**Kick-off: battery crop-spraying drone**

Contractors and growers' co-ops need to spray small, steep or waterlogged fields that a tractor can't enter. We will build them a battery-powered spraying drone, 400 a year.

Load and flight
- It lifts 50 kg of liquid. The tank takes at least 40 L, because fertiliser mixes reach 1.25 kg/L.
- Fully loaded, it can pull 1.6 times its weight for a few seconds.
- Charging is planned on 15.3 kW in loaded hover. One pack gives five minutes of loaded hover with the sprayer on, and keeps a fifth in reserve.
- Landings reach twice the loaded weight.

Spraying
- Flow is at least 10 L/min.
- The pilot can change droplet size in flight, from about 100 to 300 micrometres.

Handling
- Ready to fly, it fits a 3.3 m square.
- For the road it packs into 1.3 x 1.3 m and 0.8 m high. One person does this without tools.
- Without its battery it weighs at most 40 kg, for a two-person lift.
- It doesn't tip on a 10 degree slope, standing or while being packed.
- It lives in spray mist and dust, and is rinsed with a hose.

Battery (fixed: customers own the packs and chargers)
- 18 cells, 68.4 V, 30 Ah; 360 A continuous, 600 A for 10 s.
- 244 x 140 mm, 234 mm high, 13.5 kg. Guide grooves and latches are on the two narrow sides, and the plug is under an overhang on one long side.

Cost
- Parts and assembly: 6,500 euros with one pack. Tooling: 150,000 euros in all.

We assemble and machine in-house. Like others in this trade, we can call on foundries, moulders of plastic and rubber, composite and sheet-metal shops, extruders, tube benders, forges, board makers, and suppliers of motors and fluid equipment.

The designer's answer:

**Ninety-eight kilograms on one battery**

The liquid is 50 kg and I budget 45 kg for the dry machine with its pack. Cables and small parts could add 3.2 kg, so I size the drives for 98.2 kg, or 241 N a rotor with four rotors.

How many rotors? Six in a 3.3 m ring, with 120 mm between tips, could be 1.02 m across. They sweep 4.9 m2. Four stock 48 inch propellers sweep 4.7 m2, so six would save about 2% of the power and cost two more arms, motors and controllers. I take four. Losing one then brings the machine down, and whether the buyers can work with that, keeping people clear, has still to be asked. Centres at x ±855.5 and y ±670.5 mm leave 122 mm between tips fore and aft.

I expect 233 N from each propeller at 2,475 rpm and 11.9 N m. Scaled to 241 N that is about 2,520 rpm, 12.3 N m and 3.24 kW. Four of these at 85% efficiency draw 15.3 kW, or 223 A. A geared motor would be smaller but puts gears in dust and mist. I choose a direct-drive outrunner with a 111 x 28 mm stator, rated 15 N m and 30 N m peak. Full thrust is 450 N at 23 N m, which gives 4 x 450 / 963 = 1.87 times the weight. The four then take about 570 A at 68.4 V. As the pack sags, that can rise to 600, where the controllers' limit of 150 A each holds it. That is the pack's whole ten-second limit and leaves nothing for pumps and electronics, so the controllers' limit must come down to what a run on a pack allows. The 1.6 asked for takes about 450.

At full thrust a blade pulls about 8.5 kN. Each root turns on a stainless sleeve held in the hub below and a plate above. The upper spigot, 12 mm with an M6 thread inside, has 85 mm2 and sees 4,250 / 85 = 50 MPa.

**Where the tank and pack go**

A tank on top of the frame is simple to lift off. But 40 L on a 400 x 400 mm base stand 250 mm high, so on a deck at 410 mm their middle would be at 535 mm. Hung lower it is near 330 mm, which makes the loaded machine harder to tip. So the tank hangs between two rails, with shoulders resting on rubber pads. The pack stands behind it: 13.5 kg at 222 mm balances 50 kg at about 55 mm ahead of centre (3.0 against 2.75 kg m).

The tank is rotomoulded HDPE with a 3 mm wall. A blow mould would give a cheaper tank but take too much of the tooling money at 400 a year. Rotomoulding asks for rounded edges and leaves no precise threads, so necks and closed screw fittings are spin-welded on. Side screws run in sliding sleeves because the tank swells.

A welded frame would lose its temper beside every weld and pull the hinge seats out of line. I bolt 30 x 40 x 2 mm 6061 tubes between 4 mm plates. The tail's are laser-cut 6061. In a full yaw turn I estimate 200 MPa in the nose plates' rounded corners. Against the 240 at which 6061 yields, that is too thin for plates that carry the arms, so these two are milled from 7075, which yields at 503 and costs more. Friction alone shouldn't carry the arms, so 20 pressed 7075 sleeves run through rails and hinge forks into reamed holes in both plates. The worst carries 3.7 kN on 31 mm2, or 119 MPa.

**Two arms that want the same space**

Plug-in arms would mean parting power leads and a hose at every move. Folding keeps them joined, but both arms of a side, folded level, would lie in the same place beside the rail. I roll each hinge 13 degrees about its arm. The front arm's rotor end then sinks 155 mm as it folds through 120 degrees, and the rear arm's rises as much. Their axes cross about 130 mm apart, enough for 45 mm tubes. The folded front atomizer ends about 45 mm off the ground, which sets the height of the legs.

The arm is a bought carbon tube, 45 x 41 mm, with a section modulus of 2,780 mm3. At the socket's mouth, 678 mm from the rotor, full thrust gives 305 N m and 110 MPa. Fork and socket are milled 7075. I estimate 235 MPa in the fork at full thrust against a yield of 503, still to be tested.

A screwed collar would lock the joint but takes many turns and hides whether it is tight. I use a lever whose hook runs over a roller, draws the faces together with 2 kN and stops 3 degrees past centre. The roller's axle is an eccentric, to set the draw and take up wear. A sprung plunger bolts the lever shut. The folded blades have only a spring washer's friction to hold them and would swing on the road, so a loose foam holder for each pair comes in the box.

Motor and controller are clamped to the tube, so it needs no bolts through it there. That takes 16 clamp halves a machine. Two extruded sections, sawn and milled, make them all; casting each kind would need four tools.

**Liquid, leads and water**

Pressure nozzles tie droplet size to flow. A spinning disc sets it by speed, so one atomizer hangs under each rotor. At 3 L/min and 16,000 rpm the 84 mm disc throws 0.05 kg/s at 70 m/s, which takes about 250 W. A 1.25 kg/L mix takes 260 W at the 2.5 L/min asked of each disc, and 310 at 3. I buy 300 W units. Two 6 L/min pumps on the tank's front feed them through a two-channel meter and a valve for each side.

Each arm carries two power leads, a signal lead and an 8 mm hose through a 28 mm bore in the hinge. A coil inside the tube gives 80 mm of slack. The rails are also the ducts between nose and tail. Both circuit boards are potted in trays, and the moulded covers are only splash guards.

The skids are two bent loops of 25 x 2 mm tube. At twice the loaded weight each foot takes 481 N. With 100 mm of lever to the knee, and the loop's lean, that is about 65 MPa. Just above, the hole for the crossbar's peg raises it to about 80.

**Building and mending it**

Sleeves go into rails, beams and forks first. These are closed between the plates with the meter, valves and power board inside, and the skids follow. Each arm is built complete on the bench, then pinned. Cradle, avionics and covers come next, then the tank with its pumps, the propellers and the pack. An atomizer comes off by one union ring, and its hose and lead then unplug in the open. The meter and valves are harder to reach: the tank, the nose cover and the deck must come off.

**What holds and what doesn't**

- 50 kg and 40 L: met. The tank holds 44 L to the brim, so only a dense mix reaches 50 kg.
- Thrust of 1.6: met on paper at 1.87. On a half-spent pack that is nearly full throttle.
- 15.3 kW in hover: open. The sum only just reaches it at 98.2 kg and an assumed 85% efficiency, with nothing spare for the weight of longer skids and fuses. With those fitted, the machine has to be weighed and its draw in loaded hover measured. If that is over, frame and arms must lose weight.
- Five minutes with reserve: met by calculation. The sprayer brings the draw to 16.6 kW, and 2,052 Wh last 7.4 minutes, or 5.9 with a fifth kept back. At 243 A the pack gives less than its rated energy; five minutes need 84% of it, which a run must confirm.
- Landing at twice the weight: the tube has room, at 80 MPa against a yield of 240, or 160 if two feet take it all; sockets and joints are to be tested.
- 10 L/min: the pumps are rated for 12; the flow through meter, valves and hoses is to be tested. Droplet size: to be tested.
- 3.3 m square: met, 2.93 x 2.56 m over the blade tips.
- Packed size: met, about 1.0 x 1.1 m and under 0.7 m high.
- One person, no tools: met; levers, plungers and blades work by hand.
- 40 kg without battery: met by estimate, 32 to 35 kg.
- 10 degree slope, standing with the arms out: met. With the tank empty the pack pulls the mass at most 66 mm aft, 179 short of the feet, and the slope shifts a mass 0.5 m up by 88.
- 10 degree slope, packing: missed, unless it is packed in the right order. Folding one side completely, front arm first, then the other, I estimate 16 degrees. With both front arms folded and both rear arms out, 2 degrees tips it. With the pack out, it falls on its nose if both rear arms go first. Nothing but the instructions prevents this. Before release the skids must reach further fore and aft, so that it stands at 10 degrees in any order of folding. How far has to be worked out, with room for the folded atomizers, and it adds weight.
- Mist, dust and rinsing: to be tested. The motors are open, with coated windings.
- The customers' pack: met; its 244 x 140 mm drop through a 247 x 143 mm opening into a cradle made for its grooves and latches, and hover with the sprayer on takes 243 of its 360 A.
- Cost and tooling: not costed; quotes have to be set against the 6,500 and 150,000 euros before release. The rotomoulded tank, shared extrusions, flat plates and bought drives serve them.

Three more weak spots are mine. The arms' power leads have no fuses. A short in a hinge could start a fire, so before release each plus lead needs one at the power board that carries full thrust and breaks the pack's short-circuit current. That current has to be measured on a pack, and room for the fuses found on the board. The stress in the nose plates is only an estimate and wants a strain-gauge test. The tail plates carry the rear arms in the weaker 6061, and their stress has yet to be worked out. The rail clips hold a folded arm against only about 1 g. Road bumps exceed that, so each arm also needs a hand-fastened strap. The model doesn't have the longer skids, the fuses, the straps or the foam holders yet.

design.py (build123d, millimetres) builds the pieces and their assembly, and ends with product, the parts list, where each made piece names the folder of its shop programs. Its other words: bodies: what moves as one, the first standing still; joins: how the copies of a body hold; joints: a tree, each at 0 in the pose drawn; stops: copies that meet at the end of a range; springs: their two ends; cables: drawn only; order: each copy with the way it comes from, and how far; show: about six seconds of the product at work; bends: pressed aside as the other moves; carries: the load of its use; yearly: how many are made in a year; spec: the ratings, loads, sizes and flows of such a product; drives: what moves each axis; tools: tool points with their payload; balances: it walks, flies, swims or balances. Part 1 of 5:

FILE: design.py
"""Crop-spraying quadcopter: Z-folding arms, rectangular-tube frame, a tank slung between its rails, and four disc atomizers."""

import math
from functools import cache

from build123d import *


# ---------------------------------------------------------------- layout
ROTOR_X, ROTOR_Y, ARM_Z = 855.5, 670.5, 386
ARM_SWEEP, ARM_L = 30, 740  # angle off the x axis; joint face to rotor axis
ROLL, FOLD = 13, 120  # each hinge is rolled about its arm, so the front arms sink and the rear arms rise as they fold
CORNERS = {"front left": (-1, -1), "front right": (1, -1), "rear left": (-1, 1), "rear right": (1, 1)}
PROPELLER_ANGLES = (-55, 44, 50, -49)
SIDES = (-1, 1)
CLEAR = {3: 3.4, 4: 4.5, 5: 5.5, 6: 6.6}  # clearance holes
PILOT = {3.5: 2.8, 4.2: 3.3}  # pilot holes of thread-forming screws
PITCH = {3: 0.5, 4: 0.7, 5: 0.8, 6: 1}
DRAFT, SHUT_OFF = 1.5, 3  # SHUT_OFF: the lean of an opening's edges, where a mould's halves shut on each other

# ---------------------------------------------------------------- frame
TUBE_W, TUBE_H, TUBE_WALL, PLATE_T = 30, 40, 2, 4
EDGE_BREAK = 0.4  # on the outlines and windows of the plates and the battery cradle
RAIL_X, RAIL_END = 177, 226
RAIL_OUT = RAIL_X + TUBE_W / 2
FLOOR_TOP, DECK_Z = ARM_Z - TUBE_H / 2, ARM_Z + TUBE_H / 2
FLOOR_Z, DECK_TOP = FLOOR_TOP - PLATE_T, DECK_Z + PLATE_T
NOSE_BEAM_Y, MID_BEAM_Y, TAIL_BEAM_Y = -350, 135, 313
END_BEAM_HALF, MID_BEAM_HALF = 120, 161.5
END_BEAM_BOLTS, MID_BEAM_BOLTS = (-105, -65, 65, 105), (-145, -105, 105, 145)
RAIL_BOLTS = (-212, -191, -170, 129, 172, 212)
CRUSH_HOLE, CRUSH_D, CRUSH_BORE = 9, 9.03, 6.4  # sleeves, pressed through both walls; their bolts are drawn to 8 kN
PEG_D, PEG_L = 8.97, 3.9  # in rails and forks the sleeves go on into reamed holes of the plates: full thrust shears them with 1.6 and 3.7 kN
SLEEVE_D, SLEEVE_BORE = 8, 6.2  # sleeves on the pumps' and the tank's screws
CROSS_SLEEVE_L, CROSS_SLEEVE_HOLE = TUBE_W - TUBE_WALL, 10  # they pass the near wall and bear on the far one
GUARD_WALL, GUARD_L, GUARD_LIP = 1, 5, 2  # rubber bushes in the rails' ends
NOSE_PLATE_START, NOSE_PLATE_TIP = -160, (157, -391)
TANK_GAP = ((163, NOSE_PLATE_START), (163, -212), (122, -253))  # the nose plates' inner edge
PLATE_R, PLATE_WINDOW_R = 3, 4
TANK_GAP_R, LEVER_NOTCH_R, GAP_WINDOW_R = 19, 12, 10  # the nose plates' hollow corners that carry the frame's twist in a turn
BAY_W, BAY_L, BAY_Y = 247, 143, 222  # battery opening
TAIL_PLATE_X, TAIL_PLATE_STEP, TAIL_PLATE_END = 134, 322, 418
ACCESS_D = 10  # driver holes under the covers' screws
PAD_L, PAD_W, PAD_T, PAD_Y = 268, 24, 10, -22  # rubber strips under the tank's shoulders
BUFFER_L, BUFFER_W, BUFFER_T, BUFFER_YS = 44, 24, 7, (-160, 74)  # foam between the rails and the tank's sides

# ---------------------------------------------------------------- arm hinge: x along the arm, y toward the pin, z along the pin
JOINT_W, JOINT_H, JOINT_CHAMFER, FLARE_R, ROOT_R, CABLE_BORE = 54, 52, 13, 8.5, 6.5, 28
PIN_Y, PIN_D, PIN_PLAY, KNUCKLE_R, KNUCKLE_H, FORK_GAP = 31, 10, 0.03, 10, 30.8, 33
KNUCKLE_FLANK, EAR_ROOM_D, FORK_FLOOR, FORK_FLOOR_R, LEAD_IN = 22, 21, 17.5, 4.5, 0.5
BUSH_D, BUSH_L, BUSH_FLANGE_D, BUSH_FLANGE_T = 12, 12, 18, 1
FORK_HEAD = 22
FORK_GAP_DEPTH, FORK_ROOT_R = 12, 2  # a wall behind the knuckle ties both ears to the foot, and ears and foot have round roots
FORK_BACK = FORK_HEAD - FORK_ROOT_R
FORK_FOOT = ((-FORK_HEAD, 27), (-38, 27), (-62, -12), (-62, -27), (-FORK_HEAD, -27))  # between the plates
FORK_BOLTS = ((-32, 19.5), (-41, -19.5), (-55, -19.5))
FORK_SLEEVES = FORK_BOLTS[::2]  # the outer two bolts pass shear sleeves
SOCKET_L, SOCKET_FLOOR, SOCKET_BORE, WEB_END = 62, 12, 45.2, 26
TUBE_SCREW_X, TUBE_SCREW = 42, 5  # two screws back up the bond; they end within the tube's wall and leave its bore to the loom
GRID_X, GRID, GRID_CELL, GRID_R, GRID_DEPTH = 44, (10, 6, 3, 4), (8, 4), 1.6, 2  # GRID: pitches and counts
LOCK_Y, LEVER_X, ROLLER_X, LOCK_PIN_D, ROLLER_D = -34, -12, 14, 6, 9
SEAT_LEAN, SEAT_RELIEF = 3, 0.6  # the lever draws the joint shut by 0.4 and goes 3 degrees past centre
THROW, ROLLER_BORE, ECCENTRIC_D, ECCENTRIC_HEAD, ECCENTRIC_END = 0.4, 7, 8, (10, 4), 9  # the roller's axle sets the draw to 2 kN and takes up wear
CATCH_X, CATCH_Y, CATCH_HOLE = 30, -35.5, 5.5  # an index plunger bolts the shut lever, wherever the eccentric is set
RAMP_ANGLE, RAMP_Y, RAMP_L = 30, -32.8, 4  # on both faces of the lever: it lifts the plunger's pin as the lever shuts
PLUNGER_M, PLUNGER_THREAD, PLUNGER_HEX, PLUNGER_PIN, PLUNGER_TRAVEL, PLUNGER_KNOB = 8, 6.5, (10, 3), 4, 4, (16, 10)
LUG_R, LUG_H, LEVER_W, LEVER_GAP, LEVER_SWING = 7.5, 34, 18, 18.4, 25
LEVER_TAIL, LEVER_TIP, LEVER_TIP_W, LEVER_TAPER_X, LEVER_STOP_X = -33, 118, 8, 34, -36
LEVER_OUTLINE = ((LEVER_TAIL, -36), (LEVER_TAIL, -41.5), (-14, -41.5), (2, -46.5), (28, -46.5), (70, -35), (104, -31), (LEVER_TIP, -33.5),
                 (LEVER_TIP, -29.5), (104, -26), (72, -26), (63, -28), (-15, -28), (-20.5, -36))
SPRING_X, SPRING_D, SPRING_WIRE, SPRING_FOOT, SPRING_HEAD, SPRING_FREE, SPRING_COILS = -26, 7.5, 1, -17, -38, 25, 8
SPRING_SEAT_D = 8.4
ECLIPS = {5: (11, 0.7), 8: (16, 1)}  # DIN 6799 by groove: outside, thickness
CLIP_Y, CLIP_W, CLIP_FOOT, CLIP_WALL, CLIP_RIB, CLIP_DRAFT, CLIP_JAW = 145, 36, 4.5, 4.5, (3, 5), 0.7, 17  # its jaws spring at 42 N/mm, and hold a folded arm against 1 g
CLIP_SCREWS, CLIP_NUT, CLIP_NUT_HEAD = ((-2, -9), (-2, 9)), (6, 12), (7, 0.5)  # blunt screws in closed rivet nuts
CLIP_PLAY, BEAD_D, BEAD_WALL, BEAD_BITE = 0.2, 10, 3.5, 4.5  # the clip's rubber bead stands so far into the tube's way

# ---------------------------------------------------------------- arm: x outward from the rotor axis, z from the tube's axis
ARM_D, ARM_WALL, ARM_TIP, DOUBLER_D, DOUBLER_L = 45, 2, 62, 48, 35
CLAMP_W, CLAMP_GAP, CLAMP_SCREW_Y, SADDLE_TOP, CAP_BOTTOM, CAP_W = 64, 0.5, 26.7, 27, -28, 42
EAR_Z, EAR_ROOT_R = -19, 1.2  # the clamps' screws are drawn to 3 kN each
MOUNT_L, MOUNT_SCREW_X, MOUNT_WINDOW, WINDOW_Y, WINDOW_TOP, WINDOW_R = 84, 35.5, (8, 29), 17, 18.5, 3.5
ESC_CLAMP_X, ESC_CLAMP_L, ESC_SCREW_X, ESC_WINDOW = -149, 44, 14.5, 7
ESC_FROM, ESC_TO, ESC_TOP, ESC_PORT_X, ESC_PORT_D = -196, -66, 48, -113, 24
ESC_STEP_X, ESC_NOSE_X, ESC_NOSE_W = -114, -84, 44  # the terminal box lies beyond the step
PHASE_X, PHASE_YS, PHASE_SEAT_Z, PHASE_LEAD_Z, PHASE_TAP = -105, (-12, 0, 12), 35, 26.1, 7  # three M4 terminals; the leads pass 3.7 under the magnet ring
LID_Z, LID_T, LID_RIB, LID_SCREWS, LID_TAP = 43, 2.5, (-88, 2.5), ((-99, -26), (-99, 26)), 7  # LID_RIB: place, width
LID_END = ESC_TO + 0.2 + LID_T
END_CAP_FROM, END_CAP_TO, END_CAP_WALL, END_LUG_Y = 46, 74, 2.5, 3.5
END_CAP_ROOT_R = END_CAP_WALL / 2  # in its hollow corners
HOSE_HOLE, HOSE_BUSH_D, HOSE_BUSH_L, HOSE_BUSH_COLLAR = 16, 15.8, 8, (18, 13)
HOLDER_D, HOLDER_FOOT_D, HOLDER_WAIST, HOLDER_H, HOLDER_FLANGE, HOLDER_PCD = 42, 47, 38, 24, 5, 30
HOLDER_HOLE, HOLDER_HOLE_Z = 5, 15  # a cross hole, which drains the holder
STALK_D, STALK_BORE, STALK_L, STALK_MOUTH = 22, 14, 89, 0.8  # STALK_MOUTH: a chamfer where the hose leaves the bore
STALK_M, STALK_PITCH, STALK_THREAD, STALK_RELIEF, STALK_RELIEF_D = 20, 1.5, 11, 3, 17.7
STALK_TOP = CAP_BOTTOM - HOLDER_H + STALK_THREAD
ATOMIZER_Z = STALK_TOP - STALK_L + STALK_THREAD  # its neck's top face
DISC_D, DISC_Z = 84, -62  # below the top face of the atomizer's neck
CONE_DS, CONE_H, CONE_FLANGE = (26, 33), 15, (36.4, 2)  # the atomizer's neck stays on the stalk
UNION_M, UNION_PITCH, UNION_D, UNION_BEAD, UNION_LIP, UNION_THREAD = 38, 1, 41, (44, 3), 1.5, 8
ATOMIZER_TOP = -CONE_H - CONE_FLANGE[1]
DISH_D, DISH_Z, PORT_D, PORT_Z, INLET_X, SOCKET_X = 28, -36, 11, -29, -5.8, 4.5  # in the top of the atomizer's body
SPRAY_SOCKET, SPRAY_PLUG = (6.4, 7, 6), (9, 22)  # socket: across, over its bead, high; plug: across, long; it ends 2 under the stalk
SPRAY_ROTOR_TOP, SPRAY_ROTOR_FOOT = -44, -58  # the atomizer's motor
DRIP_VALVE = (9, -29, -45)  # its cap on the guard: across, x, top

# ---------------------------------------------------------------- motor and propeller: z from the tube's axis
MOTOR_D, MOTOR_PCD, PROP_PCD = 120, 66, 36  # standard faces: four M5 on 66, four M5 on 36
BASE_D, BASE_FLANGE_TOP, BASE_STEP_D, BASE_STEP_TOP, TOWER_D, TOWER_TOP = 104, 29, 76, 35, 44, 56
LEAD_NOTCH_W, LEAD_NOTCH_R = 34, 40
BEARING_BORE, BEARING_D, BEARING_W, BEARING_RACE, BEARING_ZS, BEARING_SHOULDER = 15, 32, 9, 20.4, (32, 47), 28  # sealed 6002 with C3 clearance
BEARING_SEAT, BEARING_SLIDE = BEARING_D - 0.02, BEARING_D + 0.02  # N7 locates the lower outer ring; the upper one slides in G7 on a wave washer
PRELOAD_WASHER, BLADE_SPRING = (31.6, 26.4, 0.4, 1.6), (22, 15.2, 0.25, 0.9)  # wave washers: outside, bore, sheet, working height
BELL_BORE = BEARING_BORE - 0.06  # a press fit for the shaft
STATOR_D, STATOR_H, STATOR_SLOTS, STATOR_PIN_R, STATOR_PIN_D = 111, 28, 36, 30, 4
STACK_BORE, COIL_END = BASE_STEP_D + 1, 2.5  # the laminations overhang their hub at both ends, and the coils the laminations
STATOR_PIN_SLOT = (5, 4.05)  # along the radius, and across: the tower centres the stator, and the pin only clocks it
RING_Z, RING_TOP, RING_BORE, MAGNET_BORE, MAGNETS = 33, 64.5, 116, 112, 42  # magnets and laminations begin at the ring's lower edge
BELL_TOP, BELL_UNDER, BELL_SPIGOT_Z, BELL_HUB_Z, BELL_HUB_D, BELL_BOSS_D, BELL_CHAMFER = 68, 66, 61.5, 58, 46, 20, 0.5
VENTS, VENT_H, VENT_CUT_D, VENT_R = 18, 2.5, 18, 62.5
BELL_SPIGOT_D = RING_BORE + 0.08  # an unbroken band, pressed into the magnet ring with retaining compound; heat tightens it
SHAFT_END, SHAFT_HEAD_D, SHAFT_HEAD_H, SHAFT_TAP, SPACER_D, SPACER_BORE = 32.3, 20, 3, 14, 19, 15.2
HUB_W, HUB_T, HUB_BLOCK, HUB_WINDOW, PIVOT_X, HUB_PLATE_T = 42, 6, 39.6, 16, 41, 5
ROOT_W, ROOT_T, ROOT_L, ROOT_BORE, WASHER_D, WASHER_T = 42, 12, 44, 17, 32, 0.5
PIVOT_D, PIVOT_PRESS, PIVOT_RUN, PIVOT_SPIGOT, PIVOT_HEAD, PIVOT_TAP = 15, 15.02, 14.95, 12, (19, 2), 12  # each sleeve is fitted in both hub and plate
PIVOT_RECESS = (PIVOT_HEAD[0] + 0.5, PIVOT_HEAD[1] + 0.1)
WAVE_GAP = BLADE_SPRING[3]  # it presses with 35 N, and gives the blade its friction
PIVOT_Z = BELL_TOP + HUB_T
ROOT_Z = WAVE_GAP + WASHER_T + ROOT_T / 2  # above the hub's seat
HUB_TOP = PIVOT_Z + WAVE_GAP + ROOT_T + 2 * WASHER_T
BLADE_L, BLADE_CAMBER = 568.5, 0.04  # 48 inch propeller: 233 N at 2475 rpm and 11.9 N m, 450 N at 3440 rpm; stiff in torsion to 4800 rpm
BLADE_ROWS = ((22, 16, -16, 9, 0), (44, 19, -26, 10, 0), (70, 22, -41, 9.6, 5), (95, 28, -58, 9.2, 9), (120, 30, -63, 8.8, 10), (180, 30, -60, 8.2, 9.5),
              (260, 28, -54, 7.2, 8), (350, 26, -47, 6.3, 7), (440, 23, -39, 5, 6), (510, 20, -32, 3.8, 5), (547, 15, -27, 3, 5),
              (BLADE_L, 2, -22, 2, 5))  # from the pivot: leading edge, trailing edge, thickness, pitch angle

# ---------------------------------------------------------------- landing gear: loop points are y and the height in the loop's plane
LEG_D, LEG_WALL, LEG_BEND_R, LEG_LEAN, TRACK = 25, 2, 50, 13, 500
LOOP = ((299, 332), (345, 108), (306, 0), (185, 0), (115, 80))
FOOT_D, FOOT_BORE, FOOT_L, FOOT_Y, FOOT_EDGE = 44, 24.5, 40, 245, 6
LEG_BOSS_D, LEG_BOSS_FLATS, LEG_BORE, LEG_GRIP, LEG_BOLT_AT, LEG_RELIEF, LEG_TAP = 35, 32, 25.2, 36, 20, 10, 13.5
WEDGE_R, WEDGE_LOBE, WEDGE_H, WEDGE_FLAT = 23, (-30, 24.5, 10), 34, (40, 18)  # the lobe: x, y, radius; the flat: angle off y, distance
GUSSET_T, GUSSET_Y, GUSSET_H, GUSSET_ANGLE, GUSSET_R = 5, -18, 14, 25, 8.5  # on the inner side; its slope starts at GUSSET_Y, GUSSET_H down the boss
BAR_D, BAR_WALL, BAR_DOWN, BAR_INSET = 16, 1.5, 184, 18  # BAR_DOWN: along the leg from its end
TEE_WALL, TEE_H, TEE_L, TEE_GAP, TEE_PEG_D, TEE_BOSS_H, TEE_SCREWS = 3, 40, 52, 0.3, 5, 10, ((26, 16), (19.5, -16))
STRAP_X, STRAP_T, STRAP_SCREW_Y, STRAP_WALL, STRAP_TOP, STRAP_FOOT = 37, 8, 15, 4, 2.5, -7.5
RADAR = (80, 56, 13)

# ---------------------------------------------------------------- tank: facets are a point and an outward direction, for the right half
TANK_WALL, TANK_X, TANK_FRONT, TANK_BACK, TANK_BOTTOM, TANK_TOP, TANK_CROWN, NECK_Y = 3, 157, -248, 115, 121, 516, 1.5, -55  # 5 clear of rails, beam and battery
SHOULDER_Z = DECK_Z + PAD_T
TANK_UPPER = (((205, 0, SHOULDER_Z), (50, 0, 1)), ((205, -150, SHOULDER_Z), (100, -85, 3)), ((205, TANK_BACK, SHOULDER_Z), (30, 30, 1)), ((0, 147, SHOULDER_Z), (0, 50, 1)),
              ((0, -250, SHOULDER_Z), (0, -50, 1)), ((0, 0, SHOULDER_Z), (0, 0, -1)), ((0, 0, TANK_TOP), (math.tan(math.radians(TANK_CROWN)), 0, 1)), ((204, 0, 490), (25, -2, 32)),
              ((0, -249, 478), (0, -38, 70)), ((0, 146, 500), (0, 1, 1)), ((204, -150, 478), (50, -42, 75)))
TANK_LOWER = (((TANK_X, 0, 0), (1, 0, 0)), ((TANK_X, -212, 0), (1, -1, 0)), ((TANK_X, 97, 0), (1, 1, 0)), ((0, TANK_BACK, 0), (0, 1, 0)), ((0, TANK_FRONT, 0), (0, -1, 0)),
              ((0, 0, 450), (0, 0, 1)), ((0, 0, TANK_BOTTOM), (0, 0, -1)), ((TANK_X, 0, 148), (27, 0, -36)), ((0, TANK_FRONT, 132), (0, -11, -120)),
              ((0, TANK_BACK, 140), (0, 19, -120)))  # the upright walls shrink away from the mould
TANK_COLLAR = (((TANK_X + 4, 0, SHOULDER_Z), (1, 0, -1)), ((TANK_X + 5.6, 97, SHOULDER_Z), (5, 5, -7)), ((0, TANK_BACK + 4, SHOULDER_Z), (0, 1, -1)), ((TANK_X, -200, 0), (1, -1, 0)),
               ((0, TANK_FRONT + 10, 0), (0, -1, 0)), ((0, 0, SHOULDER_Z + 20), (0, 0, 1)), ((0, 0, SHOULDER_Z - 30), (0, 0, -1)))  # eases the corner under the shoulders
HANDLE, HANDLE_AT = (90, 135, 80), (226, -18, 402)
GROOVE_YS, GROOVE_R, FRONT_GROOVE_X, FRONT_GROOVE_R, GROOVE_DEPTH, GROOVE_TOP = (-92, 28), 22, 100, 14, 4, 345
TANK_FOOT_AT, TANK_FOOT = (80, -195, 119), (36, 18)  # TANK_FOOT: across its sole, high
NECK_X, NECK_D, NECK_PITCH, NECK_WALL, NECK_HOLE, NECK_H = -89, 58, 3, 4.5, 44, 15  # the gauge's neck above, the outlet's below
FILLER_AT, FILLER_TILT, FILLER_PAD_D, FILLER_FLARE = (145, NECK_Y, 519), 12, 117, 13
FILLER_D, FILLER_PITCH, FILLER_WALL, FILLER_HOLE, FILLER_H = 110, 4, 6.5, 92, 19
NECK_THREAD, NECK_CHAMFER, SPIGOT, SPIGOT_WALL, LEDGE = 14, 1.5, 2, 2, 2.5
CAP_WALL, CAP_GROOVE, GASKET_T, SEAL_GAP = 3, 0.8, 4, 2.8  # each sponge gasket snaps into a groove behind its cap's thread; 130 N squeeze the largest
ELBOW_SEAL_T, ELBOW_SEAL_GAP = 1.5, 1.2
SUCTION_HOSE, PRESSURE_HOSE, ARM_HOSE = (12, 9), (10, 7.5), (8, 6)  # outside, and bore or barb
FILLER_CAP, GAUGE_CAP, OUTLET_CAP = (132, 19.5, 16), (68, 18, 10), (72, 17, 12)  # across, high, grip ribs
ELBOW_THREAD, ELBOW_PITCH, ELBOW_BOSS, ELBOW_BARB_X, VENT_D, GAUGE_LEAD_D, GAUGE_FLANGE_D, GAUGE_FLANGE_T = 16, 1.5, 6, 9, 10, 6, 54, 2
ELBOW_L = ELBOW_SEAL_GAP + ELBOW_BOSS + CAP_WALL
TANK_SCREW_YS, INSERT_D, INSERT_L, INSERT_TAP, INSERT_R = (-10, 38), 12, 14, 12, 4
FITTING_HOLE, FITTING_L, FITTING_FLANGE_D, FITTING_FLANGE_T = 18, 17, 26, 2  # each insert sits in a closed spin-weld fitting
LEVEL_L = 400  # the probe ends 8 above the floor
TANK_SLEEVE_L, TANK_SLEEVE_HOLE = RAIL_OUT + 2 - TANK_X - FITTING_FLANGE_T, 9  # the sleeves slide in the rails as the tank swells
PUMP_Z, PUMP_BRACKET_X, PUMP_BRACKET, PUMP_SCREW_Z, PUMP_FOOT_T = 259, 46, (80, 30, 70), 28, 4
PUMP_D, PUMP_HEAD, PUMP_HEAD_X, PUMP_PORT_X, PUMP_PORT_Z = 44, 48, (90, 122), 108, 36
PUMP_SEAT_Y = TANK_FRONT - FITTING_FLANGE_T
PUMP_Y = PUMP_SEAT_Y - PUMP_BRACKET[1] - PUMP_FOOT_T - PUMP_D / 2

# ---------------------------------------------------------------- covers
COVER_WALL, COVER_Z, COVER_R = 2.5, 360, 9
COVER_ROOT_R = COVER_WALL / 2  # in the nose cover's hollow corners; the other side of the wall has one wall more
NOSE_TOP, RIDGE_TOP, TAIL_TOP = 448, 470, 448
NOSE = (((0, -398, COVER_Z), (0, -40, 1)), ((163, -398, COVER_Z), (90, -32, 3)), ((196, -308, COVER_Z), (80, 8, 2)), ((0, -226, COVER_Z), (0, 40, 1)),
        ((0, 0, NOSE_TOP), (0, 0, 1)), ((0, 0, 300), (0, 0, -1)), ((195, -308, 416), (24, 1, 10)), ((0, -228, 428), (0, 2, 3)))
RIDGE = (((0, -416, COVER_Z), (0, -18, 1)), ((60, 0, COVER_Z), (20, 0, 1)), ((0, -264, COVER_Z), (0, 20, 1)), ((0, 0, RIDGE_TOP), (0, 0, 1)), ((0, 0, 300), (0, 0, -1)))
NOSE_BACK = ((122, -255), (155, -217))  # where it follows the tank
BUMP_AT, BUMP_D, BUMP_TOP, BUMP_BLEND = (156, -294), 37, 462, 5
SCOOP = (((0, -330, RIDGE_TOP), (0, -1, -4)), ((0, -336, RIDGE_TOP), (8, -5, -6)), ((0, -200, 0), (0, 1, 0)), ((0, 0, 550), (0, 0, 1)))  # the vee in the ridge's back
ARM_NOTCH, CAMERA_NOTCH = (150, -346, 420), (98, 394)  # the arm's notch is longer, to pass the lock lever
NOSE_BOSSES, TAIL_BOSSES, BOSS_D = ((146, -324), (138, -377)), ((115, 334), (124, 409)), 8
TAIL_FRONT = 323
TAIL = (((141, 0, COVER_Z), (40, 0, 1)), ((0, TAIL_FRONT, COVER_Z), (0, -40, 1)), ((0, 424, COVER_Z), (0, 40, 1)), ((0, 0, TAIL_TOP), (0, 0, 1)),
        ((0, 422, 426), (0, 22, 66)), ((0, 0, 300), (0, 0, -1)))
LEAD_NOTCH, GAUGE_NOTCH = (76, 431), (-54, 8, 428)

# ---------------------------------------------------------------- battery and electronics
BATTERY, BATTERY_Z, BATTERY_TAPER, GROOVE_FLARE = (244, 140, 234), 222, (14, 9, 24), (8, 48)  # its foot finds the bay from 10 off; GROOVE_FLARE: a side, height
CRADLE_T, CRADLE_R, CRADLE_W, CRADLE_L, CRADLE_FLANGE = 2, 3, 236, 100, 150
CRADLE_SCREWS, LATCH_Z, LATCH_W = (138, 30), 384, 40
PLUG_Y, PLUG, PLUG_SCREW_X, PLUG_FLANGE_T = 309, (80, 22, 24), 48, 4.5
STUD_XS, STUD_Y, BLADE_CONTACT_W, DATA_CONTACT_W = (12, 30), 14, 14, 4  # two blades, leads and terminals a pole
POWER_BOARD, POWER_BOARD_Y, POWER_BOARD_HOLES, POWER_BOARD_T = (212, 70), 372, ((-96, -27), (-96, 27), (96, -27), (96, 27)), 2
HUB_BOARD, HUB_BOARD_Y, HUB_BOARD_HOLES, HUB_BOARD_T = (108, 56), -360, ((-31, -9), (31, -9)), 1.6
TERMINAL_X, TERMINAL_YS, OUTLET_AT, FUSE_AT, DATA_PLUG = 76, (-27, -13, 13, 27), (56, -20), (54, 0), (0, -22)  # on the power board; the plus terminals lie in front
TERMINALS, TERMINAL_H = {8: 13, 6: 10}, 12  # tapped blocks, by thread: square
TERMINAL_ROWS, TERMINAL_PITCH, TERMINAL_PIN, TERMINAL_HOLE = {8: 5, 6: 4}, 2.54, 1.5, 1.6  # their pins
LUGS = {8: (14, 9, 7, 13, 27), 6: (11, 6.8, 4.8, 9, 20.5), 4: (9, 6.8, 4.8, 9, 19)}  # by screw: palm, barrel, its bore and length, and its end from the screw
LUG_T, LUG_RISE = 2, 45  # the battery's lugs are bent up
HUB_PLUGS = {"rear arm": (47, 19.5), "front arm": (47, 6.5), "radar": (47, -6.5), "supply": (45, -20), "gauge": (-47, -6.5), "camera": (-47, -19.5),
             "pump": (33.5, 21), "valve": (21, 21), "meter": (-9.5, 21), "controller": (6, 11), "video": (-22, -22)}
BOARD_R, HUB_BOARD_HOLE, POWER_BOARD_HOLE = 3, 6.4, 7  # the holes pass the trays' bosses, which stand far apart under the power board
TRAY_WALL, TRAY_GAP, TRAY_SEAT, TRAY_BOSS_D, POTTING_H, TRAY_RIM = 2, 1, 4.5, 6, 3, 3.5  # each board is potted in a tray; POTTING_H and TRAY_RIM: above the board
TRAY_HOLE, TRAY_LEDGE, TRAY_DRAFT, TRAY_ROOT_R = 3.6, 0.8, 1, TRAY_WALL / 2  # TRAY_HOLE: ISO 273 coarse for M3; TRAY_LEDGE: what a boss carries of the board
CONTROLLER, CONTROLLER_AT = (73, 46, 18.5), (0, -296)
RECEIVER, RECEIVER_Y, WHIP = (41, 51, 12), -372, (6, 70, 32)  # WHIP: across, long, off the middle
POWER_MODULE, POWER_MODULE_AT = (34, 53, 14), (88, -298)
DECK_WINDOWS = ((53, -300, 20, 52, PLATE_WINDOW_R), (124, -274, 28, 26, GAP_WINDOW_R), (88, -377, 44, 14, PLATE_WINDOW_R))  # cable ways: x, y, width, length, radius
HOSE_WAY, HOSE_GROMMET, LEAD_WAY, LEAD_GROMMET = (110, -304), (30, 24, 37), (53, -318), (20, 5, 25)  # grommets: hole, bore, flange; the holes pass the plugs
ANTENNA_D, ANTENNA_H = 27, 30
CAMERA, CAMERA_AT, CAMERA_SCREWS = (92, 32, 26), (0, -420, 374), (12, -382)
METER, METER_Y, METER_PORTS = (70, 62, 32), -298, (-306, -276)
VALVE_X, VALVE_L, VALVE_OUTLETS = 84, 34, ((-5, -6), (5, -6))
METER_SCREW_X, VALVE_SCREW_X, UNIT_TAP = 22, 10, 9.5

MIN, MAX = (Align.CENTER, Align.CENTER, Align.MIN), (Align.CENTER, Align.CENTER, Align.MAX)
CUT = Mode.SUBTRACT


# ================================================================ places
def sin(angle):
    return math.sin(math.radians(angle))


def cos(angle):
    return math.cos(math.radians(angle))


def point(place, *at):
    return (place * Pos(*at)).position


def way(place, *direction):
    return (point(place, *direction) - place.position).normalized()


def both_sides(points):
    return [(side * x, y) for side in SIDES for x, y in points]


def whole(half):
    """A symmetric outline from its right half."""
    return [*half, *((-x, y) for x, y in reversed(half))]


def square(pcd):
    return [(pcd / 2 * cos(a), pcd / 2 * sin(a)) for a in (45, 135, 225, 315)]


ROTORS = [Pos(sx * ROTOR_X, sy * ROTOR_Y, ARM_Z) * Rot(0, 0, 90 * sy - sx * sy * (90 - ARM_SWEEP)) for sx, sy in CORNERS.values()]
ROOTS = [rotor * Pos(-ARM_L, 0, 0) * Rot(0 if sx * sy < 0 else 180, 0, 0) for rotor, (sx, sy) in zip(ROTORS, CORNERS.values())]  # y toward the pin
HINGES = [root * Rot(-sx * ROLL, 0, 0) for root, (sx, sy) in zip(ROOTS, CORNERS.values())]
UPRIGHT = [Rot(0 if sx * sy < 0 else 180, 0, 0) for sx, sy in CORNERS.values()]  # keeps the pins' heads on top
HUBS = [Pos(rotor.position) * Rot(0, 0, angle) for rotor, angle in zip(ROTORS, PROPELLER_ANGLES)]
PIVOTS = [hub * Rot(0, 0, half) * Pos(PIVOT_X, 0, PIVOT_Z) for hub in HUBS for half in (0, 180)]
LOOPS = [Plane((side * TRACK / 2, 0, FOOT_D / 2), x_dir=(0, side, 0), z_dir=(side * cos(LEG_LEAN), 0, sin(LEG_LEAN))).location for side in SIDES]
FILLER = Pos(FILLER_AT) * Rot(0, FILLER_TILT, 0)
GAUGE = Pos(0, NECK_Y, TANK_TOP) * Rot(0, -TANK_CROWN, 0) * Pos(NECK_X, 0, 0)
OUTLET = Pos(NECK_X, NECK_Y, TANK_BOTTOM) * Rot(180, 0, 0)


def leg(sx, sy):
    """The top end of a leg: z runs down the leg, x lies in the loop's plane."""
    loop = LOOPS[sx > 0]
    end, knee = (point(loop, sx * sy * y, height, 0) for y, height in LOOP[:2])
    return Plane(end, x_dir=way(loop, 0, 0, 1).cross(knee - end), z_dir=knee - end).location


def tee(sx, sy):
    """Where a crossbar meets a leg: x along the bar, y up, the leg in the xy plane."""
    bar = Vector(-sx, 0, 0)
    return Plane(point(leg(sx, sy), 0, 0, BAR_DOWN), x_dir=bar, z_dir=bar.cross(way(leg(sx, sy), 0, 0, -1))).location


def folded(k):
    """The hinge's place with the arm folded."""
    return HINGES[k] * Pos(0, PIN_Y, 0) * Rot(0, 0, FOLD) * Pos(0, -PIN_Y, 0)


def clip_place(k):
    """On the rail's outer face, square to the folded arm: x outward, y toward the arm."""
    sx, sy = list(CORNERS.values())[k]
    along = way(folded(k), 1, 0, 0)
    return Plane((sx * RAIL_OUT, sy * CLIP_Y, ARM_Z), x_dir=(sx, 0, 0), z_dir=(0, sx * along.Y, sx * along.Z)).location


def plan(k, x, y):
    """A point of a fork's foot, seen from above."""
    at = point(ROOTS[k], x, y, 0)
    return round(at.X, 2), round(at.Y, 2)


LEGS = [leg(*corner) for corner in CORNERS.values()]
TEES = [tee(*corner) for corner in CORNERS.values()]
CLIPS = [clip_place(k) for k in range(4)]
TEE_ANGLE = way(LEGS[3], 0, 0, -1).get_angle(Vector(-1, 0, 0))
BAR_HALF, BAR_Y, BAR_Z = TEES[3].position.X - BAR_INSET, TEES[3].position.Y, TEES[3].position.Z
_start, _along = point(CLIPS[3].inverse() * folded(3), 0, 0, 0), way(CLIPS[3].inverse() * folded(3), 1, 0, 0)
CLIP_CENTRE = tuple(_start - _along * (_start.Z / _along.Z))[:2]  # the folded tube's axis in the clip
_swing = way(CLIPS[3].inverse() * folded(3), 0, -1, 0)
CLIP_MOUTH = Pos(CLIP_CENTRE) * Rot(0, 0, math.degrees(math.atan2(_swing.Y, _swing.X)))  # x runs the way the tube leaves
_bead_y = ARM_D / 2 - BEAD_BITE + BEAD_D / 2
BEAD_AT = tuple(point(CLIP_MOUTH, math.sqrt((ARM_D / 2 + BEAD_D / 2) ** 2 - _bead_y**2), -_bead_y, 0))[:2]
NOSE_BOLTS = both_sides([(RAIL_X, y) for y in RAIL_BOLTS if y < 0]) + [(x, NOSE_BEAM_Y) for x in END_BEAM_BOLTS]
TAIL_BOLTS = both_sides([(RAIL_X, y) for y in RAIL_BOLTS if y > 0]) + [(x, MID_BEAM_Y) for x in MID_BEAM_BOLTS] + [(x, TAIL_BEAM_Y) for x in END_BEAM_BOLTS]
FRAME_BOLTS = NOSE_BOLTS + TAIL_BOLTS
CORNER_BOLTS = [plan(k, *at) for k in range(4) for at in FORK_BOLTS]
BEAM_BOLTS = [(x, y) for x, y in FRAME_BOLTS if abs(x) != RAIL_X]
FITTED_BOLTS = [at for at in FRAME_BOLTS if at not in BEAM_BOLTS] + [plan(k, *at) for k in range(4) for at in FORK_SLEEVES]  # in shear sleeves
CRADLE_BOLTS = both_sides([(CRADLE_SCREWS[0], BAY_Y + side * CRADLE_SCREWS[1]) for side in SIDES])
POWER_BOARD_POSTS = [(x, POWER_BOARD_Y + y) for x, y in POWER_BOARD_HOLES]
HUB_BOARD_POSTS = [(x, HUB_BOARD_Y + y) for x, y in HUB_BOARD_HOLES]
BATTERY_TERMINALS, MOTOR_TERMINALS = both_sides([(x, STUD_Y) for x in STUD_XS]), both_sides([(TERMINAL_X, y) for y in TERMINAL_YS])  # on the power board
POWER_TERMINALS = {8: BATTERY_TERMINALS, 6: MOTOR_TERMINALS}
MOUNT_SCREWS = both_sides([(MOUNT_SCREW_X, side * CLAMP_SCREW_Y) for side in SIDES])
ESC_SCREWS = both_sides([(ESC_SCREW_X, side * CLAMP_SCREW_Y) for side in SIDES])
PLUMBING_SCREWS = both_sides([(METER_SCREW_X, METER_Y), *((VALVE_X + side * VALVE_SCREW_X, METER_PORTS[1]) for side in SIDES)])
SIDE_INSERTS = [Pos(side * (TANK_X + FITTING_FLANGE_T), y, ARM_Z) * Rot(0, side * 90, 0) for side in SIDES for y in TANK_SCREW_YS]
PUMP_INSERTS = [Pos(side * PUMP_BRACKET_X, PUMP_SEAT_Y, PUMP_Z + up * PUMP_SCREW_Z) * Rot(90, 0, 0) for side in SIDES for up in SIDES]
PUMPS = [Pos(0, PUMP_Y, PUMP_Z) * Rot(0, 90 - 90 * side, 0) for side in SIDES]  # both feet toward the tank
PUMP_HEADS = [Pos(0, PUMP_Y, PUMP_Z) * Rot(0, 0, 90 - 90 * side) for side in SIDES]  # both inlets below


# ================================================================ shared features
def turned(profile, rounded=(), radius=0):
    """A solid of revolution about z from its (radius, z) outline; rounded: the corners that take the radius."""
    with BuildPart() as body:
        with BuildSketch(Plane.XZ) as section:
            Polygon(*profile, align=None)
            if rounded:
                fillet(corners_at(section, *(profile[n] for n in rounded)), radius)
        revolve(axis=Axis.Z)
    return body.part


def prism(outline, z0, z1):
    with BuildPart() as body:
        with BuildSketch(Plane.XY.offset(z0)):
            Polygon(*outline, align=None)
        extrude(amount=z1 - z0, dir=(0, 0, 1))
    return body.part


def block(x0, x1, y0, y1, z0, z1):
    return Solid.make_box(abs(x1 - x0), abs(y1 - y0), abs(z1 - z0), Plane((min(x0, x1), min(y0, y1), min(z0, z1))))


def rod(d, z0, z1, x=0, y=0):
    return Solid.make_cylinder(d / 2, abs(z1 - z0), Plane((x, y, min(z0, z1))))


def ring(outside, bore, z0, z1):
    return turned([(bore / 2, z0), (outside / 2, z0), (outside / 2, z1), (bore / 2, z1)])


def tapped(d, depth):
    """A blind tapped hole that goes down from z = 0, with its run-out and the drill's point."""
    core, drilled = (d - PITCH[d]) / 2, depth + 1.6 * PITCH[d]
    return turned([(0, 0), (d / 2, 0), (d / 2, -depth), (core, -depth), (core, -drilled), (0, -drilled - core * math.tan(math.radians(20)))])


def corners_at(sketch, *places):
    return [v for v in sketch.vertices() if any(math.dist((v.X, v.Y), place) < 0.01 for place in places)]


def faceted(facets, radius, wall=0, symmetric=True):
    """A block bounded by facets, its edges rounded; with wall, the room inside it."""
    if symmetric:
        facets = [*facets, *(((-p[0], p[1], p[2]), (-n[0], n[1], n[2])) for p, n in facets if n[0])]
    with BuildPart() as body:
        Box(2000, 2000, 2000)
        for at, normal in facets:
            normal = Vector(normal).normalized()
            split(bisect_by=Plane(Vector(at) - normal * radius, z_dir=normal), keep=Keep.BOTTOM)
        offset(amount=radius - wall, kind=Kind.ARC)
    return body.part


# ================================================================ frame
def frame_tube(half, bolts):
    """Rectangular tube along y with upright holes for its sleeves."""
    with BuildPart() as tube:
        with BuildSketch(Plane.XZ):
            Rectangle(TUBE_W, TUBE_H)
            Rectangle(TUBE_W - 2 * TUBE_WALL, TUBE_H - 2 * TUBE_WALL, mode=CUT)
        extrude(amount=half, both=True)
        with Locations(*[(0, y) for y in bolts]):
            Hole(CRUSH_HOLE / 2)
    return tube.part


def clip_holes(side):
    """The arm clips' screws on a rail: y, z from its middle."""
    return [(at.Y, at.Z - ARM_Z) for at in (point(CLIPS[k], 0, *screw_at) for k in ((0, 2), (1, 3))[side > 0] for screw_at in CLIP_SCREWS)]


def rail(side):
    with BuildPart() as tube:
        add(frame_tube(RAIL_END, RAIL_BOLTS))
        with Locations(*[Pos(side * TUBE_W / 2, y, 0) * Rot(0, side * 90, 0) for y in TANK_SCREW_YS]):
            Hole(TANK_SLEEVE_HOLE / 2)
        with Locations(*[Pos(side * TUBE_W / 2, y, z) * Rot(0, 90, 0) for y, z in clip_holes(side)]):
            Cylinder(CLIP_NUT[0] / 2, 4 * TUBE_WALL, mode=CUT)
    return tube.part


def make_left_rail():
    return rail(-1)


def make_right_rail():
    return rail(1)


def make_end_beam():
    return frame_tube(END_BEAM_HALF, END_BEAM_BOLTS)


def make_middle_beam():
    return frame_tube(MID_BEAM_HALF, MID_BEAM_BOLTS)


def make_crush_sleeve():
    r, bore = CRUSH_D / 2, CRUSH_BORE / 2
    return turned([(bore, 0), (r - 0.3, 0), (r, 0.3), (r, TUBE_H), (bore, TUBE_H)])


def make_shear_sleeve():
    """Pressed into a rail or a fork, with a peg in each plate. It is 0.2 shorter than the stack, so bolt and nut close the plates before they stop on it."""
    r, peg, bore = CRUSH_D / 2, PEG_D / 2, CRUSH_BORE / 2
    end = [(bore, -PEG_L), (peg - 0.3, -PEG_L), (peg, 0.3 - PEG_L), (peg, 0)]
    return turned([*end, (r, LEAD_IN), (r, TUBE_H), *((radius, TUBE_H - z) for radius, z in reversed(end))])


def make_cross_sleeve():
    return ring(SLEEVE_D, SLEEVE_BORE, 0, CROSS_SLEEVE_L)


def make_tank_sleeve():
    return ring(SLEEVE_D, SLEEVE_BORE, 0, TANK_SLEEVE_L)


def make_rail_guard():
    """Covers the sawn end at z = 0, where leads and hose leave the rail."""
    width, height = TUBE_W - 2 * TUBE_WALL, TUBE_H - 2 * TUBE_WALL
    with BuildPart() as guard:
        Box(width, height, GUARD_L, align=MAX)
        Box(TUBE_W - 1, TUBE_H - 1, GUARD_LIP, align=MIN)
        Box(width - 2 * GUARD_WALL, height - 2 * GUARD_WALL, 3 * GUARD_L, mode=CUT)
        fillet(guard.faces().sort_by(Axis.Z)[-1].inner_wires()[0].edges(), 1.5)
    return guard.part


def corner_edge(k):
    """The plates' edge round a fork."""
    return [(RAIL_OUT, math.copysign(RAIL_END + 10, ROOTS[k].position.Y)), plan(k, -FORK_HEAD - 0.3, JOINT_W / 2), plan(k, -FORK_HEAD - 0.3, -JOINT_W / 2)]


def frame_plate(half, holes, windows, rounds=()):
    """holes: {diameter: places}; windows: (x, y, width, length, radius); rounds: (corner, radius), where it is more than PLATE_R."""
    with BuildPart() as plate:
        with BuildSketch() as flat:
            Polygon(*whole(half), align=None)
            for corner, radius in rounds:
                fillet(corners_at(flat, *both_sides([corner])), radius)
            fillet(corners_at(flat, *whole(half)), PLATE_R)
            for x, y, width, length, radius in windows:
                with Locations((x, y)):
                    RectangleRounded(width, length, radius, mode=CUT)
        extrude(amount=PLATE_T, dir=(0, 0, 1))
        chamfer(plate.faces().filter_by(Plane.XY).edges(), EDGE_BREAK)
        for d, places in holes.items():
            with Locations(*places):
                Hole(d / 2)
    return plate.part


LEVER_NOTCH = [plan(1, LEVER_TAIL - 5, y) for y in (-JOINT_W / 2, 2 * LOCK_Y + 10)]
NOSE_PLATE = [*reversed(TANK_GAP), (RAIL_OUT, NOSE_PLATE_START), *corner_edge(1), *LEVER_NOTCH, NOSE_PLATE_TIP]
NOSE_ROUNDS = ((TANK_GAP[-1], TANK_GAP_R), (LEVER_NOTCH[0], LEVER_NOTCH_R))

TAIL_PLATE = [(RAIL_OUT, MID_BEAM_Y - TUBE_W / 2), *corner_edge(3), (TAIL_PLATE_X + 20, TAIL_PLATE_STEP), (TAIL_PLATE_X, TAIL_PLATE_STEP), (TAIL_PLATE_X, TAIL_PLATE_END)]
BAY = (0, BAY_Y, BAY_W, BAY_L, PLATE_WINDOW_R)


def paired(windows):
    return [(side * x, *rest) for side in SIDES for x, *rest in windows]


def bolt_holes(bolts):
    return {CRUSH_HOLE: [at for at in bolts if at in FITTED_BOLTS], CLEAR[6]: [at for at in bolts if at not in FITTED_BOLTS]}


NOSE_HOLES, TAIL_HOLES = bolt_holes(NOSE_BOLTS + CORNER_BOLTS[:6]), bolt_holes(TAIL_BOLTS + CORNER_BOLTS[6:])


def make_nose_floor():
    return frame_plate(NOSE_PLATE, {**NOSE_HOLES, ACCESS_D: both_sides(NOSE_BOSSES), CLEAR[4]: both_sides([CAMERA_SCREWS]) + PLUMBING_SCREWS,
                                    HOSE_GROMMET[0]: both_sides([HOSE_WAY]), LEAD_GROMMET[0]: both_sides([LEAD_WAY])}, [], NOSE_ROUNDS)


def make_nose_deck():
    return frame_plate(NOSE_PLATE, {**NOSE_HOLES, CLEAR[4]: both_sides(NOSE_BOSSES), 3: HUB_BOARD_POSTS}, paired(DECK_WINDOWS), NOSE_ROUNDS)


def make_tail_floor():
    return frame_plate(TAIL_PLATE, {**TAIL_HOLES, ACCESS_D: both_sides(TAIL_BOSSES), 3: POWER_BOARD_POSTS}, [BAY])


def make_tail_deck():
    holes = {**TAIL_HOLES, CLEAR[4]: both_sides(TAIL_BOSSES), 4: CRADLE_BOLTS, 3: both_sides([(PLUG_SCREW_X, PLUG_Y)])}
    return frame_plate(TAIL_PLATE, holes, [BAY, (0, POWER_BOARD_Y, POWER_BOARD[0] + 8, POWER_BOARD[1] + 8, PLATE_WINDOW_R)])


def make_tank_pad():
    with BuildPart() as pad:
        with BuildSketch():
            RectangleRounded(PAD_W, PAD_L, 4)
        extrude(amount=PAD_T)
    return pad.part


def make_tank_buffer():
    with BuildPart() as buffer:
        with BuildSketch():
            RectangleRounded(BUFFER_W, BUFFER_L, 4)
        extrude(amount=BUFFER_T)
    return buffer.part


CRADLE_H = DECK_TOP - BATTERY_Z
CRADLE_WINDOWS = ((LATCH_Z - BATTERY_Z - 6, 12, LATCH_W + 2), (75, 100, 56))  # in each wall: height of the middle, height, length


def make_battery_cradle():
    """A hat section; its walls run in the battery's side grooves, and the battery's latches catch in their top windows."""
    inner, outer = CRADLE_W / 2, CRADLE_W / 2 + CRADLE_T
    with BuildPart() as cradle:
        with BuildSketch(Plane.XZ) as section:
            Polygon(*whole([(outer, -CRADLE_T), (outer, CRADLE_H), (CRADLE_FLANGE, CRADLE_H), (CRADLE_FLANGE, CRADLE_H + CRADLE_T), (inner, CRADLE_H + CRADLE_T), (inner, 0)]), align=None)
            for x, z, radius in ((inner, 0, CRADLE_R), (outer, CRADLE_H, CRADLE_R), (outer, -CRADLE_T, CRADLE_R + CRADLE_T), (inner, CRADLE_H + CRADLE_T, CRADLE_R + CRADLE_T)):
                fillet([v for v in section.vertices() if math.dist((abs(v.X), v.Y), (x, z)) < 0.1], radius)
            chamfer([v for v in section.vertices() if abs(v.X) > CRADLE_FLANGE - 0.1], EDGE_BREAK)
        extrude(amount=CRADLE_L / 2, both=True)
        chamfer([edge for n in (0, -1) for edge in cradle.faces().sort_by(Axis.Y)[n].edges()], EDGE_BREAK)
        with BuildSketch(Plane.YZ):
            for middle, height, length in CRADLE_WINDOWS:
                with Locations((0, middle)):
                    RectangleRounded(length, height, 1)
        extrude(amount=CRADLE_W, both=True, mode=CUT)
        walls = cradle.faces().filter_by(lambda face: abs(abs(face.center().X) - outer) < 0.01 and face.inner_wires())
        chamfer([edge for wall in walls for edge in wall.inner_wires().sort_by(Axis.Z)[0].edges()], EDGE_BREAK)  # the latches' windows stay square
        with Locations(*[(x, y - BAY_Y) for x, y in CRADLE_BOLTS]):
            Hole(CLEAR[4] / 2)
    return cradle.part


# ================================================================ landing gear
def make_landing_loop():
    with BuildPart() as loop:
        with BuildLine() as path:
            FilletPolyline(*whole(LOOP), radius=LEG_BEND_R)
        with BuildSketch(Plane(path.wire() @ 0, z_dir=path.wire() % 0)):
            Circle(LEG_D / 2)
            Circle(LEG_D / 2 - LEG_WALL, mode=CUT)
        sweep(path=path.wire())
        for place, d in loop_holes():
            with Locations(place):
                Cylinder(d / 2, 1.2 * LEG_D, mode=CUT)
    return loop.part


def loop_holes():
    """Cross holes for the sockets' bolts and the tees' pegs."""
    own = LOOPS[1].inverse()
    return [(own * LEGS[k] * Pos(0, 0, LEG_BOLT_AT) * Rot(0, 90, 0), CLEAR[5]) for k in (1, 3)] + [(own * TEES[k], TEE_PEG_D + 0.2) for k in (1, 3)]


def make_foot_sleeve():
    with BuildPart() as foot:
        Cylinder(FOOT_D / 2, FOOT_L)
        fillet(foot.edges().filter_by(GeomType.CIRCLE), FOOT_EDGE)
        Hole(FOOT_BORE / 2)
    return foot.part


def leg_socket(side):
    """A wedge under the fork, tapped for the corner's three bolts, with a boss for the leg and a gusset; z runs down the leg."""
    k = 3 if side > 0 else 2
    own = LEGS[k].inverse()
    with BuildPart() as socket:
        with BuildSketch():
            add(with_gusset(wedge_outline(side)))
        extrude(amount=WEDGE_H, dir=(0, 0, -1))
        extrude(with_gusset(boss_outline()), amount=GUSSET_H, dir=(0, 0, 1))
        split(bisect_by=Plane(own * Pos(0, 0, FLOOR_Z)), keep=Keep.BOTTOM)
        split(bisect_by=Plane((0, GUSSET_Y, GUSSET_H), z_dir=(0, -cos(GUSSET_ANGLE), sin(GUSSET_ANGLE))), keep=Keep.BOTTOM)
        extrude(boss_outline(), amount=LEG_GRIP, dir=(0, 0, 1))
        bore = LEG_BORE / 2
        add(turned([(0, 0), (bore, 0), (bore, LEG_GRIP - LEAD_IN), (bore + LEAD_IN, LEG_GRIP), (0, LEG_GRIP)]), mode=CUT)
        with Locations(Pos(0, 0, LEG_BOLT_AT) * Rot(0, 90, 0)):
            Cylinder(CLEAR[5] / 2, LEG_BOSS_D, mode=CUT)
        with Locations(own * Pos(0, 0, FLOOR_Z - ARM_Z) * ROOTS[k] * Pos(30 - FORK_BACK - 0.3, 0, 0)):
            Box(60, 140, 2 * LEG_RELIEF, mode=CUT)  # clears the fork's head
        for x, y in CORNER_BOLTS[3 * k:3 * k + 3]:
            add(own * Pos(x, y, FLOOR_Z) * tapped(6, LEG_TAP), mode=CUT)
    return socket.part


def boss_outline():
    with BuildSketch() as outline:
        Circle(LEG_BOSS_D / 2)
        Rectangle(LEG_BOSS_FLATS, 2 * LEG_BOSS_D, mode=Mode.INTERSECT)
    return outline.sketch


def with_gusset(body):
    """An outline with the gusset's blank blended into it."""
    with BuildSketch() as outline:
        add(body)
        Rectangle(GUSSET_T, 2 * WEDGE_R, align=(Align.CENTER, Align.MAX))
        fillet([v for v in outline.vertices() if abs(abs(v.X) - GUSSET_T / 2) < 0.01 and -WEDGE_R < v.Y < 0], GUSSET_R)
    return outline.sketch


def wedge_outline(side):
    """A round with a lobe, joined by their tangents; a flat takes off the thin edge under the fork's head."""
    x, y, radius = side * WEDGE_LOBE[0], *WEDGE_LOBE[1:]
    heading, spread = math.degrees(math.atan2(y, x)), math.degrees(math.acos((WEDGE_R - radius) / math.hypot(x, y)))
    with BuildSketch() as outline:
        Circle(WEDGE_R)
        with Locations((x, y)):
            Circle(radius)
        Polygon(*[(x0 + r * cos(heading + turn), y0 + r * sin(heading + turn)) for x0, y0, r, turn in
                  ((0, 0, WEDGE_R, -spread), (x, y, radius, -spread), (x, y, radius, spread), (0, 0, WEDGE_R, spread))], align=None)
        with Locations(Rot(0, 0, -side * WEDGE_FLAT[0]) * Pos(0, WEDGE_FLAT[1])):
            Rectangle(2 * WEDGE_R, WEDGE_R, align=(Align.CENTER, Align.MIN), mode=CUT)
    return outline.sketch


def make_leg_socket_a():
    return leg_socket(1)


def make_leg_socket_b():
    return leg_socket(-1)


def make_crossbar():
    return ring(BAR_D, BAR_D - 2 * BAR_WALL, -BAR_HALF, BAR_HALF)


TEE_LEG = Rot(0, 0, TEE_ANGLE) * Rot(0, 90, 0)  # z up the leg


def tee_outside(boss_h):
    with BuildPart() as body:
        add(TEE_LEG * rod(LEG_D + 2 * TEE_WALL, -TEE_H / 2, TEE_H / 2))
        add(Rot(0, 90, 0) * rod(BAR_D + 2 * TEE_WALL, 0, TEE_L))
        ends = [tuple(point(TEE_LEG, 0, 0, side * TEE_H / 2))[:2] for side in SIDES]
        (x0, y0), (x1, y1) = TEE_SCREWS
        add(prism([ends[0], (x1 + 2, y1 - 6.5), (TEE_L - 10, -9), (TEE_L - 10, 9), (x0 + 2, y0 + 6), ends[1]], 0, TEE_GAP + TEE_WALL))
        with BuildSketch(Plane.XY.offset(TEE_GAP)):
            with Locations(*TEE_SCREWS):
                Circle(4)
        extrude(amount=boss_h, taper=DRAFT)
        split(bisect_by=Plane.XY.offset(TEE_GAP))
        for turn, reach in ((0, TEE_L), (TEE_ANGLE, TEE_H / 2), (TEE_ANGLE + 180, TEE_H / 2)):  # draft on the three mouths
            add(Rot(0, 0, turn) * Pos(reach, 0, 0) * Rot(0, -DRAFT, 0) * block(0, 2, -LEG_D / 2 - TEE_WALL - 1, LEG_D / 2 + TEE_WALL + 1, 0, LEG_D), mode=CUT)
    return body.part


def tee_half(boss_h, hole):
    """Half of a split tee; its peg sits in the leg's cross hole."""
    with BuildPart() as half:
        add(tee_outside(boss_h))
        add(TEE_LEG * rod(LEG_D, -TEE_H, TEE_H), mode=CUT)
        add(Rot(0, 90, 0) * rod(BAR_D, 0, 2 * TEE_L), mode=CUT)
        add(rod(TEE_PEG_D, LEG_D / 2 - 2.5, LEG_D / 2 + 1))
        with BuildSketch(), Locations(*TEE_SCREWS):
            Circle(hole / 2 + 0.05)
        extrude(amount=boss_h + 1, taper=0.6, mode=CUT)
    return half.part


def make_tee_cover():
    return tee_half(TEE_WALL, 3.8)


def make_tee_body():
    with BuildPart() as half:
        add(tee_half(TEE_BOSS_H, PILOT[3.5]).mirror(Plane.XY))
    return half.part


def make_radar_strap():
    """Bridges the crossbar and draws the radar up against it."""
    with BuildPart() as strap:
        with BuildSketch():
            Circle(BAR_D / 2 + STRAP_WALL)
            Rectangle(BAR_D + 2 * STRAP_WALL, BAR_D, align=(Align.CENTER, Align.MAX), mode=CUT)
            Polygon(*whole([(STRAP_SCREW_Y + 4.5, STRAP_FOOT), (STRAP_SCREW_Y + 4.5, STRAP_TOP)]), align=None)
            with Locations((0, STRAP_FOOT)):
                Rectangle(2 * BAR_D, BAR_D, align=(Align.CENTER, Align.MAX), mode=CUT)
            Circle(BAR_D / 2, mode=CUT)
            Rectangle(BAR_D, BAR_D, align=(Align.CENTER, Align.MAX), mode=CUT)
        extrude(amount=STRAP_T / 2, both=True)
        with Locations(*[Pos(side * STRAP_SCREW_Y, 0, 0) * Rot(90, 0, 0) for side in SIDES]):
            Hole(CLEAR[3] / 2)
    return strap.part


# ================================================================ arm hinge and lock
ALONG_X = Rot(0, 90, 0)


def chamfer_y(z):
    """Where the joint's chamfer passes the height z."""
    return JOINT_W / 2 + JOINT_H / 2 - JOINT_CHAMFER - z


def joint_section(pin_side, radius):
    """The chamfered section of fork and socket in y and z, with the lock's lugs; pin_side: the rest of its upper half, whose inside corner takes the radius."""
    half = [(LOCK_Y - LUG_R, LUG_H / 2), (-chamfer_y(LUG_H / 2), LUG_H / 2), (-chamfer_y(JOINT_H / 2), JOINT_H / 2), *pin_side]
    inside = min(pin_side, key=lambda p: (p[1], p[0]))
    with BuildSketch() as section:
        Polygon(*[(y, -z) for y, z in half], *reversed(half), align=None)
        for (y, z), r in ((half[1], FLARE_R), (inside, radius)):
            fillet(corners_at(section, (y, z), (y, -z)), r)
    return section.sketch


def joint_plan(outline, roots=()):
    """Fork or socket seen along the pins, with the knuckle round the hinge pin."""
    with BuildSketch() as view:
        with Locations((0, PIN_Y)):
            Circle(KNUCKLE_R)
        with Locations((0, KNUCKLE_FLANK)):
            Rectangle(2 * KNUCKLE_R, KNUCKLE_R, align=(Align.CENTER, Align.MAX), mode=CUT)
        Polygon(*outline, align=None)
        fillet(view.vertices().group_by(Axis.Y)[0], LUG_R)
        if roots:
            fillet(corners_at(view, *roots), ROOT_R)
    return view.sketch


def joint_body(section, view):
    with BuildPart() as body:
        extrude(Plane.YZ * section, amount=2 * SOCKET_L, both=True)
        extrude(view, amount=JOINT_H, both=True, mode=Mode.INTERSECT)
        add(block(-SOCKET_L, SOCKET_L, -JOINT_W / 2, -JOINT_W, -LEVER_GAP / 2, LEVER_GAP / 2), mode=CUT)
    return body.part


def fork_section():
    tip = PIN_Y + KNUCKLE_R
    return joint_section([(tip, JOINT_H / 2), (tip, FORK_GAP / 2), (FORK_FLOOR, FORK_GAP / 2)], FORK_FLOOR_R)


def fork_plan():
    return joint_plan([(-FORK_HEAD, LOCK_Y - LUG_R), (0, LOCK_Y - LUG_R), (0, PIN_Y + KNUCKLE_R), (-FORK_HEAD, PIN_Y + KNUCKLE_R)])


def fork_head():
    tip = PIN_Y + KNUCKLE_R
    with BuildPart() as head:
        add(joint_body(fork_section(), fork_plan()))
        add(block(-FORK_HEAD, -FORK_GAP_DEPTH, FORK_FLOOR, tip, -FORK_GAP / 2, FORK_GAP / 2))
        wall = head.faces().filter_by(Plane.YZ).sort_by(Axis.X)[1]
        fillet(wall.edges().sort_by(Axis.Y)[:-1], FORK_ROOT_R)
    return head.part


def foot_relief():
    """The room round a fork's foot, which rounds its long edges and its root."""
    with BuildPart() as relief:
        with BuildSketch(Plane.YZ.offset(-FORK_BACK)):
            Circle(JOINT_W)
            RectangleRounded(JOINT_W, TUBE_H, FORK_ROOT_R, mode=CUT)
        extrude(amount=FORK_FOOT[2][0])
        fillet(relief.faces().sort_by(Axis.X)[-1].inner_wires()[0].edges(), FORK_ROOT_R)
    return relief.part
